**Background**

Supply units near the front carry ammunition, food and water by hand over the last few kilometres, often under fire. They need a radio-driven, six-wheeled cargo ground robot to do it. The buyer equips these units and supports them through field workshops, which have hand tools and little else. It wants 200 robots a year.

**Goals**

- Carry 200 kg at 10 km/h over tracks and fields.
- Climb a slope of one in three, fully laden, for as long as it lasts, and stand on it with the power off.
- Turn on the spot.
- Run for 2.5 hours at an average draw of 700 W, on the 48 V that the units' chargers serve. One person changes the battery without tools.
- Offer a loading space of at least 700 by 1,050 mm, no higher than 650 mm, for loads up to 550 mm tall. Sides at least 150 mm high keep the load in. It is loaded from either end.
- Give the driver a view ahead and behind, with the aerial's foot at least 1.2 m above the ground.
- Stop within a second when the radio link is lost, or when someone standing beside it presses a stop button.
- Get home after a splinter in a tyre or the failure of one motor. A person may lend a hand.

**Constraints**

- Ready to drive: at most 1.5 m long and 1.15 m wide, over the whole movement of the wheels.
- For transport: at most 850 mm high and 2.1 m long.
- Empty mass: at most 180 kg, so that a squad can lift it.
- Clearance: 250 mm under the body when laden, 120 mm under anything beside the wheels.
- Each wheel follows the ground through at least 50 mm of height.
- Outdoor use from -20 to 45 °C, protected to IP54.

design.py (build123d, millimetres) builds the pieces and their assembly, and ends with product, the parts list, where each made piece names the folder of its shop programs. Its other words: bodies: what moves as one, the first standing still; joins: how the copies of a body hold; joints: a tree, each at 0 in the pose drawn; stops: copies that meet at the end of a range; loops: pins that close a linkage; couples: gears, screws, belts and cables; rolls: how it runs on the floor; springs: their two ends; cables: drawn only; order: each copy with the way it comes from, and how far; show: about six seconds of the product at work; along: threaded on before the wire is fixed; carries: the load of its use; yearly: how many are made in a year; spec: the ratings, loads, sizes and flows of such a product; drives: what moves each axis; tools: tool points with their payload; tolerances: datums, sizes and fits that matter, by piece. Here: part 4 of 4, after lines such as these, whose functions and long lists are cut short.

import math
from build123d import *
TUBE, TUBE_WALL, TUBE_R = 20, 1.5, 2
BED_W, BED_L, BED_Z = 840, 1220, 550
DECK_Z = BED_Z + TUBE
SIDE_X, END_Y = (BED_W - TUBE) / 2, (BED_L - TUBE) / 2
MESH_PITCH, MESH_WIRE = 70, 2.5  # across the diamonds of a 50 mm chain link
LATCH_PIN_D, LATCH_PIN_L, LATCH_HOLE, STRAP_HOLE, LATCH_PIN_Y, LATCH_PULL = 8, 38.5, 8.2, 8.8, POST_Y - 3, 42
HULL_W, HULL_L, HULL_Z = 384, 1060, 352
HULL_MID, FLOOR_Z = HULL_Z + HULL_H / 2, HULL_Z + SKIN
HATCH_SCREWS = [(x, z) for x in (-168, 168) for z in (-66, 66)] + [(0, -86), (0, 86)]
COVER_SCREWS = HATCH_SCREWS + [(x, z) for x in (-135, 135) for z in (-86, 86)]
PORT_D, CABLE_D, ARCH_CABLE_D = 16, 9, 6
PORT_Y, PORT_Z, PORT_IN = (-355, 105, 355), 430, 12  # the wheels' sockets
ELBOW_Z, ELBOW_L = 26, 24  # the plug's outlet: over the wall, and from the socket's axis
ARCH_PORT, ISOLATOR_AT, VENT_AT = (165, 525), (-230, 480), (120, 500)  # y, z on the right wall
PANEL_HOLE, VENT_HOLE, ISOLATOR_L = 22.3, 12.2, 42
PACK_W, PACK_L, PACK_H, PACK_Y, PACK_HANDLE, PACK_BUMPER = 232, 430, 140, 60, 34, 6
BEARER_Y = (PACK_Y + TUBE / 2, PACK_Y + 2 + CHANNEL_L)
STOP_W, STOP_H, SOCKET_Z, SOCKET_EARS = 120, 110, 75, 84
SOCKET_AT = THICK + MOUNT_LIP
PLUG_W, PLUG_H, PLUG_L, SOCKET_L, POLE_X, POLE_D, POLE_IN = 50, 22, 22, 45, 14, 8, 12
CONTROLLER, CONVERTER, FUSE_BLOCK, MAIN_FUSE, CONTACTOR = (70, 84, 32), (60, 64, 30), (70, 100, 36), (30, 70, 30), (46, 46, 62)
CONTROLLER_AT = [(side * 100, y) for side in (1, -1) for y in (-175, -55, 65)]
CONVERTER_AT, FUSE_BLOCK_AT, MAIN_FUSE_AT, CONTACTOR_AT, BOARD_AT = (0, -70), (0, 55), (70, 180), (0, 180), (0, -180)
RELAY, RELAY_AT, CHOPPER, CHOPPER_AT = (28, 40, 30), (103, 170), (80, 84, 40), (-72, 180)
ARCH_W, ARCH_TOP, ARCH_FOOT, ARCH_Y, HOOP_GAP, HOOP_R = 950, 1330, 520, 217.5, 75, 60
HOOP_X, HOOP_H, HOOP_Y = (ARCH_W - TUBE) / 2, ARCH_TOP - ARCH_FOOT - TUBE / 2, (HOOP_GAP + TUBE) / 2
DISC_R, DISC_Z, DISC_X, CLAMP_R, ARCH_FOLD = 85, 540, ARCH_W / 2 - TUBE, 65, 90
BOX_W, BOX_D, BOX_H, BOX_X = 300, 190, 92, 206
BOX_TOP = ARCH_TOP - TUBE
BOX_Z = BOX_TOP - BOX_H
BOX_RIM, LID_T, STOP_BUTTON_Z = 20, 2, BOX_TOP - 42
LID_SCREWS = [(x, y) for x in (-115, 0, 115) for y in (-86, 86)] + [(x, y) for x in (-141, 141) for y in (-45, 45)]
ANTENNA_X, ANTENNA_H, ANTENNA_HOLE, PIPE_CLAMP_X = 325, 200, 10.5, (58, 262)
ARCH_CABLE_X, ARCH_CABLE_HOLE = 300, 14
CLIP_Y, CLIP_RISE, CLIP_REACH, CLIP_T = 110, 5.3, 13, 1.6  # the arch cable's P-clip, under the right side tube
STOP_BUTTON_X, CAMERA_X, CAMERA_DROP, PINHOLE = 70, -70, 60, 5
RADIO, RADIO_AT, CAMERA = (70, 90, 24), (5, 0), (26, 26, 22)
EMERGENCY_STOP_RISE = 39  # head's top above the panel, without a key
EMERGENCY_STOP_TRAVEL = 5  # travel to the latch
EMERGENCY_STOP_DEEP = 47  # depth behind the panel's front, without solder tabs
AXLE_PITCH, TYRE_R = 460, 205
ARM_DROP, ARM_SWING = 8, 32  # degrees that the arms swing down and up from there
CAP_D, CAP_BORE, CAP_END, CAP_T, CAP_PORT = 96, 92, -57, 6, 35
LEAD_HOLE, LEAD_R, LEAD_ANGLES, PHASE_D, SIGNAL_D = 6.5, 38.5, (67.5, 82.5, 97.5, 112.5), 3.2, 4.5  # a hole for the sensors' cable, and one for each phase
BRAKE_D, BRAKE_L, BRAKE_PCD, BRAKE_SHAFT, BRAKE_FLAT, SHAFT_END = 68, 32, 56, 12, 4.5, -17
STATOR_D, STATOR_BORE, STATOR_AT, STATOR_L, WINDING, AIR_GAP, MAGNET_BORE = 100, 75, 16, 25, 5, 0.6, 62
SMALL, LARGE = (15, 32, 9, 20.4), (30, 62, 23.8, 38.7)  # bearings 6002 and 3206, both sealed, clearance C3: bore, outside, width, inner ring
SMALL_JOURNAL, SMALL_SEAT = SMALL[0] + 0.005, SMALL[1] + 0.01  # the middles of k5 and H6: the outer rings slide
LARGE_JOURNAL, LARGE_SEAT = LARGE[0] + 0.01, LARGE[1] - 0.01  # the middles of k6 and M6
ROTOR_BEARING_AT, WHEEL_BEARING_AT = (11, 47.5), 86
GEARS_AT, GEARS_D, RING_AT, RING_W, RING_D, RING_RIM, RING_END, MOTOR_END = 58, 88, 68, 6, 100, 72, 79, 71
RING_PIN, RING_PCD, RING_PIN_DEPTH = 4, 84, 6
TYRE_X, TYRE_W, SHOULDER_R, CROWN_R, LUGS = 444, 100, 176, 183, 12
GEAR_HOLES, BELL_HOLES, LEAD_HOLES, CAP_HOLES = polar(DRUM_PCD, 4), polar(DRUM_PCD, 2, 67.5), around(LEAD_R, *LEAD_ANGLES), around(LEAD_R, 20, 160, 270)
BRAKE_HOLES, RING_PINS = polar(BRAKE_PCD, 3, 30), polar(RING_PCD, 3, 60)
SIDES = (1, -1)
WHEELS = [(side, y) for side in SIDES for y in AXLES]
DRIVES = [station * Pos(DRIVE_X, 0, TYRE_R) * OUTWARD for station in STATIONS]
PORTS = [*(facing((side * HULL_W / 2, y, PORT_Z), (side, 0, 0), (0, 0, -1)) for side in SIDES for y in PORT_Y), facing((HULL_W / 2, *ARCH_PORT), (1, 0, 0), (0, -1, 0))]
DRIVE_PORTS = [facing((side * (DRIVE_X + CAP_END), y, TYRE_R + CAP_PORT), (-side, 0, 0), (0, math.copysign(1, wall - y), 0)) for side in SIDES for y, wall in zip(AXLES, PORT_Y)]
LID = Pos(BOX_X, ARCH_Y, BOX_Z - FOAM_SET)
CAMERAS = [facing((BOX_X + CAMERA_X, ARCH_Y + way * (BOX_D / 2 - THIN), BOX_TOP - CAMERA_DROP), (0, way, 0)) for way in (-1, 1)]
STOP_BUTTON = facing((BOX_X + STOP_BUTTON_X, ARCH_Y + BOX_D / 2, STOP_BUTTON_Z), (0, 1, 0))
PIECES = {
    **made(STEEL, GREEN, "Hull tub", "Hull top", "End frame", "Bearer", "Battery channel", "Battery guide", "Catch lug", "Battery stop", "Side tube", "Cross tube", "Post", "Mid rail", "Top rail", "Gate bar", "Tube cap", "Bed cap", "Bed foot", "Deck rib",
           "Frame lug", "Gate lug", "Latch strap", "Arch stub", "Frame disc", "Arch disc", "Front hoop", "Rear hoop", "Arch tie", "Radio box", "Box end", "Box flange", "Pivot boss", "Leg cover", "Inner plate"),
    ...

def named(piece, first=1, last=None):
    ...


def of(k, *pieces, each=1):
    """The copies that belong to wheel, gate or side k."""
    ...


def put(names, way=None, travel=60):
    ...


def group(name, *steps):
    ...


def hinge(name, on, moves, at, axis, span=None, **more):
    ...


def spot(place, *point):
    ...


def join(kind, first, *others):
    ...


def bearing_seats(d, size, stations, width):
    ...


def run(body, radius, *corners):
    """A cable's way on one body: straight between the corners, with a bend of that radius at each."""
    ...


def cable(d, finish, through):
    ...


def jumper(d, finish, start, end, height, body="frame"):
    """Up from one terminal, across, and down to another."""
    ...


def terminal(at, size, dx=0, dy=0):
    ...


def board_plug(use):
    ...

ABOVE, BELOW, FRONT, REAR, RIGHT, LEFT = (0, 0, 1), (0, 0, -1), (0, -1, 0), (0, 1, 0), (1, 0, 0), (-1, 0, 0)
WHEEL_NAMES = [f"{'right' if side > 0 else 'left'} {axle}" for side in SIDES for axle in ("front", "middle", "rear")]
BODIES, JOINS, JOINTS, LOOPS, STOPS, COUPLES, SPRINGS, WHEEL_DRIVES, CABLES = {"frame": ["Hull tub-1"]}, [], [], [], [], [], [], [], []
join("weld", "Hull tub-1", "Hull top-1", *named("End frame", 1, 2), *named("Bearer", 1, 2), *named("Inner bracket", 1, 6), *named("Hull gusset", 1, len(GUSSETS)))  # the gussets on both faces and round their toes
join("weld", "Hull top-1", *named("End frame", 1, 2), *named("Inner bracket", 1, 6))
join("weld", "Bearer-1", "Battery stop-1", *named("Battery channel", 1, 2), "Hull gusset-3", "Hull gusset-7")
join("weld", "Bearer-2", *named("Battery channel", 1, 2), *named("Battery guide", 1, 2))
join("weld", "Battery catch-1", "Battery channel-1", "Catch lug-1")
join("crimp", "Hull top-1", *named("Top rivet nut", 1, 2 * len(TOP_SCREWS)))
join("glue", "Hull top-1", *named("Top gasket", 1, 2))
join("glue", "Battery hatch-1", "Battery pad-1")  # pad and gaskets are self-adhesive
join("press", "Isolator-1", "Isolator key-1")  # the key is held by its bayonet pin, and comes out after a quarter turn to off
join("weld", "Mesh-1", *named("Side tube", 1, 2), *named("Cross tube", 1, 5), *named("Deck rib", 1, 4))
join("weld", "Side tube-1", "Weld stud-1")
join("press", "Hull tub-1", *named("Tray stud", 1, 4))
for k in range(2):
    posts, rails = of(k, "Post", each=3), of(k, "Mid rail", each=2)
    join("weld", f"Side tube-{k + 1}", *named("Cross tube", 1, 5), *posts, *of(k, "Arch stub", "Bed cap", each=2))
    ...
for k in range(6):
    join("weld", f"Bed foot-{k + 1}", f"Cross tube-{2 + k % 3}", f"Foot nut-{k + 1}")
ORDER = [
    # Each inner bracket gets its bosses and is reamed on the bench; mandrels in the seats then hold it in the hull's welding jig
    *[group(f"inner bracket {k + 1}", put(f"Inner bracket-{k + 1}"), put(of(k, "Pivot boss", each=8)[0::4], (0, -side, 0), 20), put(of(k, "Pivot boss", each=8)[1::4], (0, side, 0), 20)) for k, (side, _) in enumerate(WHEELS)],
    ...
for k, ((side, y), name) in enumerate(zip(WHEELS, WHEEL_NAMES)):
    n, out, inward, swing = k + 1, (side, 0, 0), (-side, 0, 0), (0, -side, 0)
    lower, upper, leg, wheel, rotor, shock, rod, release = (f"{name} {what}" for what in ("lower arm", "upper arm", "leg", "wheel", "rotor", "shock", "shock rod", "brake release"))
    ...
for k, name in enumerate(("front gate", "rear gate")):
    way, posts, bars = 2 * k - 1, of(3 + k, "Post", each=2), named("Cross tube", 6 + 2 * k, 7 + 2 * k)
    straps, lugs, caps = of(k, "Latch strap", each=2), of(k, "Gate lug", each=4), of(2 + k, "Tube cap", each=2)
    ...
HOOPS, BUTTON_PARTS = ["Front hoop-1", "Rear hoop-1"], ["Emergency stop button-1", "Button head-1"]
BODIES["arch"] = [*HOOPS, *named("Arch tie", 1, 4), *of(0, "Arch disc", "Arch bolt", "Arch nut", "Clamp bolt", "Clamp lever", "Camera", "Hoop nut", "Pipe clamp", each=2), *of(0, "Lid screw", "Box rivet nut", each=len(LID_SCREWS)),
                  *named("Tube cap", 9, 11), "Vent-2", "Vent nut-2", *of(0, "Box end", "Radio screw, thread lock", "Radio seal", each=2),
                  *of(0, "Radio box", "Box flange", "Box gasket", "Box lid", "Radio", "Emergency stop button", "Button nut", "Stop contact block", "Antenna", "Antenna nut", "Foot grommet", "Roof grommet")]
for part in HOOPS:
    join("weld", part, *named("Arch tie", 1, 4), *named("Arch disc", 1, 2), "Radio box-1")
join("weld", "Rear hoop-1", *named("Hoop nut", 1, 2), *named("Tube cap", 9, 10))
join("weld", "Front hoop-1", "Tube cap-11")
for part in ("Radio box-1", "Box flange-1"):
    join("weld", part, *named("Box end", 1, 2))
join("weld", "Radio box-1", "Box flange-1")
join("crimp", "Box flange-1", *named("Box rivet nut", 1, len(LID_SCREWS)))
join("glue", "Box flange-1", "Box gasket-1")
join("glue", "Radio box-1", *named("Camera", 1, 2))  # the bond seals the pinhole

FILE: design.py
join("press", "Front hoop-1", "Foot grommet-1", "Roof grommet-1")
# The two levers are slackened half a turn before the arch folds; their turn is not listed as a joint
ARCH_PINS = ["right arch pin", "left arch pin"]
JOINTS.append(hinge("arch fold", "frame", "arch", (DISC_X, ARCH_Y, DISC_Z), LEFT, (0, ARCH_FOLD), after=dict.fromkeys(ARCH_PINS, LATCH_PULL), holds_by=["Arch disc-1", "Frame disc-1"]))
for k, (side, body) in enumerate(zip(SIDES, ARCH_PINS)):
    BODIES[body] = [f"Arch pin-{k + 1}"]
    JOINTS.append({"name": body, "type": "slide", "on": "frame", "moves": body, "at": [side * DISC_X, ARCH_Y, DISC_Z + CLAMP_R], "axis": [side, 0, 0], "range": [0, LATCH_PULL], "comes_out": True})
BODIES["stop button"] = ["Button head-1"]
JOINTS.append({"name": "stop button", "type": "slide", "on": "arch", "moves": "stop button", "at": spot(STOP_BUTTON, 0, 0, EMERGENCY_STOP_RISE), "axis": list(FRONT), "range": [0, EMERGENCY_STOP_TRAVEL], "holds_by": BUTTON_PARTS})
STOPS += [{"joint": "arch fold", "at": angle, "between": ["Clamp bolt-1", "Frame disc-1"]} for angle in (0, ARCH_FOLD)]
ORDER += [
    group("lid", put("Box lid-1"), put("Radio-1", ABOVE), put(named("Radio seal", 1, 2), BELOW), put(named("Radio screw, thread lock", 1, 2), BELOW), put("Vent-2", BELOW), put("Vent nut-2", ABOVE)),
    group("arch", put(HOOPS[0]), put(named("Arch tie", 1, 4), REAR), put(HOOPS[1], REAR), put(named("Arch disc", 1, 2), BELOW, 130), put(named("Tube cap", 9, 11), BELOW),
          put("Radio box-1", BELOW), put(named("Box end", 1, 2), BELOW, 100), put("Box flange-1", BELOW), put(named("Hoop nut", 1, 2), ABOVE),
          put("Antenna-1", ABOVE), put("Antenna nut-1", BELOW, 100), put(named("Pipe clamp", 1, 2), ABOVE), put(BUTTON_PARTS, REAR), put("Button nut-1", FRONT, 30),
          {"put": ["Stop contact block-1"], "path": [[0, -20, 0], [0, 0, -80]]},
          {"put": ["Camera-1"], "path": [[0, 25, 0], [0, 0, -80]]}, {"put": ["Camera-2"], "path": [[0, -25, 0], [0, 0, -80]]}, put("Foot grommet-1", BELOW), put("Roof grommet-1", BELOW, 110),
          put(named("Box rivet nut", 1, len(LID_SCREWS)), BELOW), put("Box gasket-1", BELOW), put("@lid", BELOW), put(named("Lid screw", 1, len(LID_SCREWS)), BELOW)),
    put("@arch", ABOVE, 320),
    put("Arch bolt-1", RIGHT), put("Arch bolt-2", LEFT), put("Arch nut-1", LEFT, 20), put("Arch nut-2", RIGHT, 20),
    put("Clamp bolt-1", LEFT, 30), put("Clamp bolt-2", RIGHT, 30), put("Clamp lever-1", RIGHT), put("Clamp lever-2", LEFT), put("Arch pin-1", RIGHT), put("Arch pin-2", LEFT), put("Harness plug-7", RIGHT, 30),
    put("Hull gasket-1", FRONT, 20), put("Front cover-1", FRONT, 20), put(named("Cover screw", 1, len(COVER_SCREWS)), FRONT, 20),
    put("Battery-1", REAR, 520), put("Hull gasket-2", REAR, 20), group("hatch", put("Battery hatch-1"), put("Battery pad-1", FRONT)), put("@hatch", REAR, 20), put(named("Wing screw", 1, len(HATCH_SCREWS)), REAR, 20),
    *[put(of(k, "Crate", "Crate latch", "Crate handle", "Crate strap"), ABOVE, 300) for k in range(2)],
]

# Electrics
# 48 V, 150 A: battery, socket, main fuse, isolator, contactor, fuse block, on 25 mm2; the return runs from the block's bar to the socket.
# 48 V, 30 A, six times: fuse block to each controller, on 2 x 4 mm2; each is set to draw 24 A at most, so that the six stay under the battery's 150 A.
# 48 V, 30 A: fuse block to the brake chopper, which takes the motors' braking power when the battery is full or cold.
# The battery tells this on the left CAN bus, by the socket's signal contacts; the board then limits the speed, and stops on the brakes if the chopper is hot.
# 48 V, 5 A: fuse block, brake relay, and on to each controller's brake supply input; there is no other way to the brakes' coils.
# Each controller, by one hybrid cable: three phases on 2.5 mm2 (17 A rated, 38 A peak), Hall sensors and thermistor on 5 V, and its brake output, 48 V 0.3 A.
# 12 V, 5 A: converter, fused ahead of the contactor, to the control board; from there the coils of contactor and brake relay (0.5 A), and radio and cameras (1 A) by the arch cable.
# 3.3 V, 0.1 A: made on the control board, for its microcontroller and the CAN bus to the controllers, which is terminated in the last one of each side.
# The stop button's first contact lies in series with both coils: it parts the battery from the drives, and the relay closes the brakes, whatever the rolling motors feed back.
# Its second contact feeds the controllers' enable inputs, by a core of the bus cables.
# The board's headers differ in their number of ways: 12 V in 2, coils 3, the two like buses 4, stop button 5, radio 6.
# A cable with several cores, such as a feed with its return, is drawn as one strand
RED, JACKET, GREY = "red rubber", "black rubber", "grey rubber"
SOCKET_Y, SOCKET_LEVEL, ISOLATOR_X = PACK_Y - SOCKET_AT - SOCKET_L, FLOOR_Z + SOCKET_Z, HULL_W / 2 - ISOLATOR_L
fuse_in, fuse_out = (terminal(MAIN_FUSE_AT, MAIN_FUSE, 0, dy) for dy in (25, -25))
contactor_in, contactor_out = terminal(CONTACTOR_AT, CONTACTOR, 13, -8), terminal(CONTACTOR_AT, CONTACTOR, -13, -8)
block_plus, block_minus = terminal(FUSE_BLOCK_AT, FUSE_BLOCK, -8, 38), terminal(FUSE_BLOCK_AT, FUSE_BLOCK, -8, -10)
cable(9, RED, [["frame", [POLE_X, SOCKET_Y, SOCKET_LEVEL], [0, -1, 0]], ["frame", list(fuse_in), [0, 0, -1]]])
cable(9, RED, run("frame", 30, fuse_out, (*fuse_out[:2], ISOLATOR_AT[1] - 11), (fuse_out[0], ISOLATOR_AT[0], ISOLATOR_AT[1] - 11), (ISOLATOR_X, ISOLATOR_AT[0], ISOLATOR_AT[1] - 11)))
cable(9, RED, run("frame", 30, (ISOLATOR_X, ISOLATOR_AT[0], ISOLATOR_AT[1] + 11), (contactor_in[0], ISOLATOR_AT[0], ISOLATOR_AT[1] + 11), (*contactor_in[:2], ISOLATOR_AT[1] + 11), contactor_in))
jumper(9, RED, contactor_out, block_plus, 455)

cable(9, JACKET, run("frame", 30, block_minus, (*block_minus[:2], 470), (-POLE_X, -90, 470), (-POLE_X, -20, SOCKET_LEVEL), (-POLE_X, SOCKET_Y, SOCKET_LEVEL)))
jumper(4, RED, terminal(FUSE_BLOCK_AT, FUSE_BLOCK, 8, -42), terminal(CONVERTER_AT, CONVERTER, 8, 22), 412)
jumper(3, RED, terminal(CONTACTOR_AT, CONTACTOR, 3, 6), terminal(FUSE_BLOCK_AT, FUSE_BLOCK, 10, 42), 436)
jumper(4, RED, terminal(CONVERTER_AT, CONVERTER, -20, -22), board_plug("12 V in"), 406)
jumper(3, GREY, board_plug("coil"), terminal(CONTACTOR_AT, CONTACTOR, 0, 14), 500)
jumper(3, GREY, terminal(CONTACTOR_AT, CONTACTOR, 8, 19), terminal(RELAY_AT, RELAY, -6, 12), 434)
jumper(3, RED, terminal(FUSE_BLOCK_AT, FUSE_BLOCK, 22, 44), terminal(RELAY_AT, RELAY, -7, -14), 408)
jumper(7, RED, terminal(FUSE_BLOCK_AT, FUSE_BLOCK, -26, 42), terminal(CHOPPER_AT, CHOPPER, 0, -30), 425)
cable(3, GREY, run("frame", 10, (0, SOCKET_Y, SOCKET_LEVEL - 10), (0, SOCKET_Y - 20, SOCKET_LEVEL - 10), (-100, SOCKET_Y - 40, SOCKET_LEVEL - 10), (*terminal(CONTROLLER_AT[5], CONTROLLER, 0, 32)[:2], SOCKET_LEVEL - 10), terminal(CONTROLLER_AT[5], CONTROLLER, 0, 32)))
for k, ((side, y), name, at) in enumerate(zip(WHEELS, WHEEL_NAMES, CONTROLLER_AT)):
    j, leg, drive = k % 3, f"{name} leg", DRIVES[k]
    jumper(7, RED, terminal(FUSE_BLOCK_AT, FUSE_BLOCK, side * 27, 30 * j - 35), terminal(at, CONTROLLER, -side * 22, -32), 440 - 9 * j)
    before = terminal(CONTROLLER_AT[k - 1], CONTROLLER, 0, 32) if j else board_plug(f"{name.split()[0]} bus")
    jumper(4, GREY, before, terminal(at, CONTROLLER, 0, -32), 408)
    feed = terminal(CONTROLLER_AT[k + 1], CONTROLLER, side * 10, -32) if j < 2 else terminal(RELAY_AT, RELAY, 4 + 4 * side, -16)
    jumper(2, RED, feed, terminal(at, CONTROLLER, side * 9, 32), 404 if j < 2 or side > 0 else 445)
    plug, wall = terminal(at, CONTROLLER, side * 20, 32), PORT_Y[j]
    lane, bearer = side * (161 - 11 * j), FLOOR_Z + TUBE + CABLE_D / 2 + 0.5
    tied = [(lane, BEARER_Y[0] - 40, bearer), (lane, wall - 130, bearer), (lane, wall - 50, PORT_Z)]  # the longest lies on the bearer, tied to it
    rise = [(*plug[:2], PORT_Z), *([(lane, plug[1] + 60, PORT_Z), *tied * (j == 2), (lane, wall, PORT_Z)] if j else [])]
    cable(CABLE_D, JACKET, run("frame", 28, plug, *rise, (side * (HULL_W / 2 - PORT_IN), wall, PORT_Z)))
    # Outside, it runs between two elbows in the lee of the leg, and never below the drive's plug
    cable(CABLE_D, JACKET, run("frame", 0, *[spot(PORTS[k], x, 0, ELBOW_Z) for x in (ELBOW_L, ELBOW_L + 15)]) + run(leg, 0, *[spot(DRIVE_PORTS[k], x, 0, ELBOW_Z) for x in (ELBOW_L + 30, ELBOW_L)]))
    # Inside, the leads are threaded through the end bell in glass-silk sleeves, and their contacts are then pushed into the socket
    contacts = ((5.2, 0.6), (2, 3.4), (-1.4, 3.4), (-4.6, 2))
    for n, ((x, up), hole) in enumerate(zip(contacts, LEAD_HOLES)):
        d, finish, end, outward = (PHASE_D, RED, STATOR_AT - WINDING, 1.035) if n else (SIGNAL_D, GREY, STATOR_AT - WINDING - 1.2, 1)
        way = [(x, CAP_PORT + up, CAP_END + PORT_IN), (x, CAP_PORT + max(up, 1.4), -BRAKE_L), (*hole, -2), (*[outward * v for v in hole], end)]
        cable(d, finish, [[leg, spot(drive, *at), [side, 0, 0]] for at in way])
    cable(2, RED, run(leg, 0, spot(drive, 0, CAP_PORT - 4, CAP_END + PORT_IN), spot(drive, 0, CAP_PORT - 4, -BRAKE_L)))
RADIO_TOP = spot(LID, *RADIO_AT, RADIO[2])
for d, dy, plug in ((5, -1.6, "radio"), (4, 3.1, "stop button")):
    plug, y, level, lane = board_plug(plug), ARCH_PORT[0] + dy, 518 + 2 * dy, 145 - 2 * dy
    cable(d, JACKET, run("frame", 18, plug, (*plug[:2], level), (lane, -100, level), (lane, y, ARCH_PORT[1]), (HULL_W / 2 - PORT_IN, y, ARCH_PORT[1])))
# One cable of eight cores runs close under the bed to its clip, and up the front hoop; a short loop, above the tyres' highest place, lets the arch fold
ELBOW, CLIP_Z, HOOP_FRONT, BAR_Z = spot(PORTS[6], ELBOW_L, 0, ELBOW_Z), BED_Z - CLIP_RISE, ARCH_Y - HOOP_Y, ARCH_TOP - TUBE / 2
BUTTON_X, BUTTON_BACK, BEND = BOX_X + STOP_BUTTON_X, ARCH_Y + BOX_D / 2 - EMERGENCY_STOP_DEEP, 3 * ARCH_CABLE_D + 0.5
cable(ARCH_CABLE_D, JACKET, [
    *run("frame", 22, ELBOW, (ELBOW[0], CLIP_Y, ELBOW[2]), (ELBOW[0] + 50, CLIP_Y, ELBOW[2]), (ELBOW[0] + 110, CLIP_Y, CLIP_Z), (SIDE_X + TUBE / 2, CLIP_Y, CLIP_Z)),
    ["frame", [SIDE_X + 36, CLIP_Y + 4, CLIP_Z - 36], [0.2, 0.3, -0.93]],
    *run("arch", HOOP_R, (HOOP_X, HOOP_FRONT, ARCH_FOOT - 8), (HOOP_X, HOOP_FRONT, BAR_Z), (ARCH_CABLE_X + 30, HOOP_FRONT, BAR_Z)),
    *run("arch", BEND, (ARCH_CABLE_X + 24, HOOP_FRONT, BAR_Z), (ARCH_CABLE_X, HOOP_FRONT, BAR_Z), (ARCH_CABLE_X, HOOP_FRONT, STOP_BUTTON_Z), (BUTTON_X + 5, ARCH_Y + 10, STOP_BUTTON_Z), (BUTTON_X + 5, BUTTON_BACK, STOP_BUTTON_Z))])
# Four of its cores go on past the button to the radio
cable(4, JACKET, run("arch", 13, (BUTTON_X - 5, BUTTON_BACK, STOP_BUTTON_Z), (BUTTON_X - 5, ARCH_Y + 10, STOP_BUTTON_Z), (RADIO_TOP[0] + 20, ARCH_Y, STOP_BUTTON_Z), (RADIO_TOP[0] + 20, ARCH_Y, RADIO_TOP[2])))
cable(3, JACKET, run("arch", 10, (ANTENNA_X, ARCH_Y + HOOP_Y, ARCH_TOP - 32), (ANTENNA_X, ARCH_Y + HOOP_Y, BOX_Z + 12), (ANTENNA_X - 40, ARCH_Y + 25, BOX_Z + 12), (RADIO_TOP[0] + RADIO[0] / 2, ARCH_Y + 25, BOX_Z + 12)))
for way, camera in zip((-1, 1), CAMERAS):
    jumper(3, GREY, spot(camera, 0, -way * CAMERA[1] / 2, -CAMERA[2] / 2), (RADIO_TOP[0] - 22, ARCH_Y + way * 30, RADIO_TOP[2]), BOX_TOP - 30, "arch")

product = {
    "name": "Six-wheeled cargo ground robot",
    "yearly": 200,
    "pieces": PIECES,
    "bodies": BODIES,
    "joins": JOINS,
    "joints": JOINTS,
    "loops": LOOPS,
    "stops": STOPS,
    "couples": COUPLES,
    "springs": SPRINGS,
    "drives": WHEEL_DRIVES,
    "rolls": {"along": [0, -1, 0], "wheels": [[f"{name} wheel", f"Tyre-{k + 1}"] for k, name in enumerate(WHEEL_NAMES)]},
    "tools": [{"on": "Mesh-1", "at": [0, 0, DECK_Z + MESH_WIRE], "payload_kg": 200}],
    "carries": [{"on": ["Mesh-1"], "newtons": 1962}],
    "tolerances": {
        "End bell": bearing_seats(SMALL_SEAT, "JS6", ROTOR_BEARING_AT[:1], SMALL[2]),
        "Motor housing": bearing_seats(SMALL_SEAT, "JS6", ROTOR_BEARING_AT[1:], SMALL[2]),
        "Rotor shaft": bearing_seats(SMALL_JOURNAL, "js5", ROTOR_BEARING_AT, SMALL[2]),
        "Gear housing": {"features": [*bearing_seats(LARGE_SEAT, "JS6", [WHEEL_BEARING_AT], LARGE[2])["features"],
                                      *[{"at": [x, y, RING_AT + RING_W + RING_PIN_DEPTH / 2], "position": 0.05} for x, y in RING_PINS]]},  # the drill jig centres in the ring's seat
        "Wheel hub": bearing_seats(LARGE_JOURNAL, "js6", [WHEEL_BEARING_AT], LARGE[2]),
    },
    "cables": CABLES,
    "order": ORDER,
    "show": [
        {"move": {"roll": 900}, "seconds": 2.5},
        {"move": {f"{name} suspension": ARM_SWING for name in WHEEL_NAMES[0::3]}, "seconds": 0.5},
        {"move": {f"{name} suspension": ARM_SWING * ("middle" in name) for name in WHEEL_NAMES}, "seconds": 0.5},
        {"move": {f"{name} suspension": ARM_SWING * ("rear" in name) for name in WHEEL_NAMES}, "seconds": 0.5},
        {"move": {f"{name} suspension": 0 for name in WHEEL_NAMES}, "seconds": 0.5},
        {"move": {"front gate right pin": LATCH_PULL, "front gate left pin": LATCH_PULL}, "seconds": 0.5},
        {"move": {"front gate": 150}, "seconds": 1.2},
    ],
    "spec": {"grams": 140000, "size": [2 * TYRE_X + TYRE_W, 2 * (AXLE_PITCH + TYRE_R), None], "volts": 48, "watts": 700, "run_hours": 2.5, "ip": 54, "use": "vehicle, outdoor", "celsius": [-20, 45]},
}
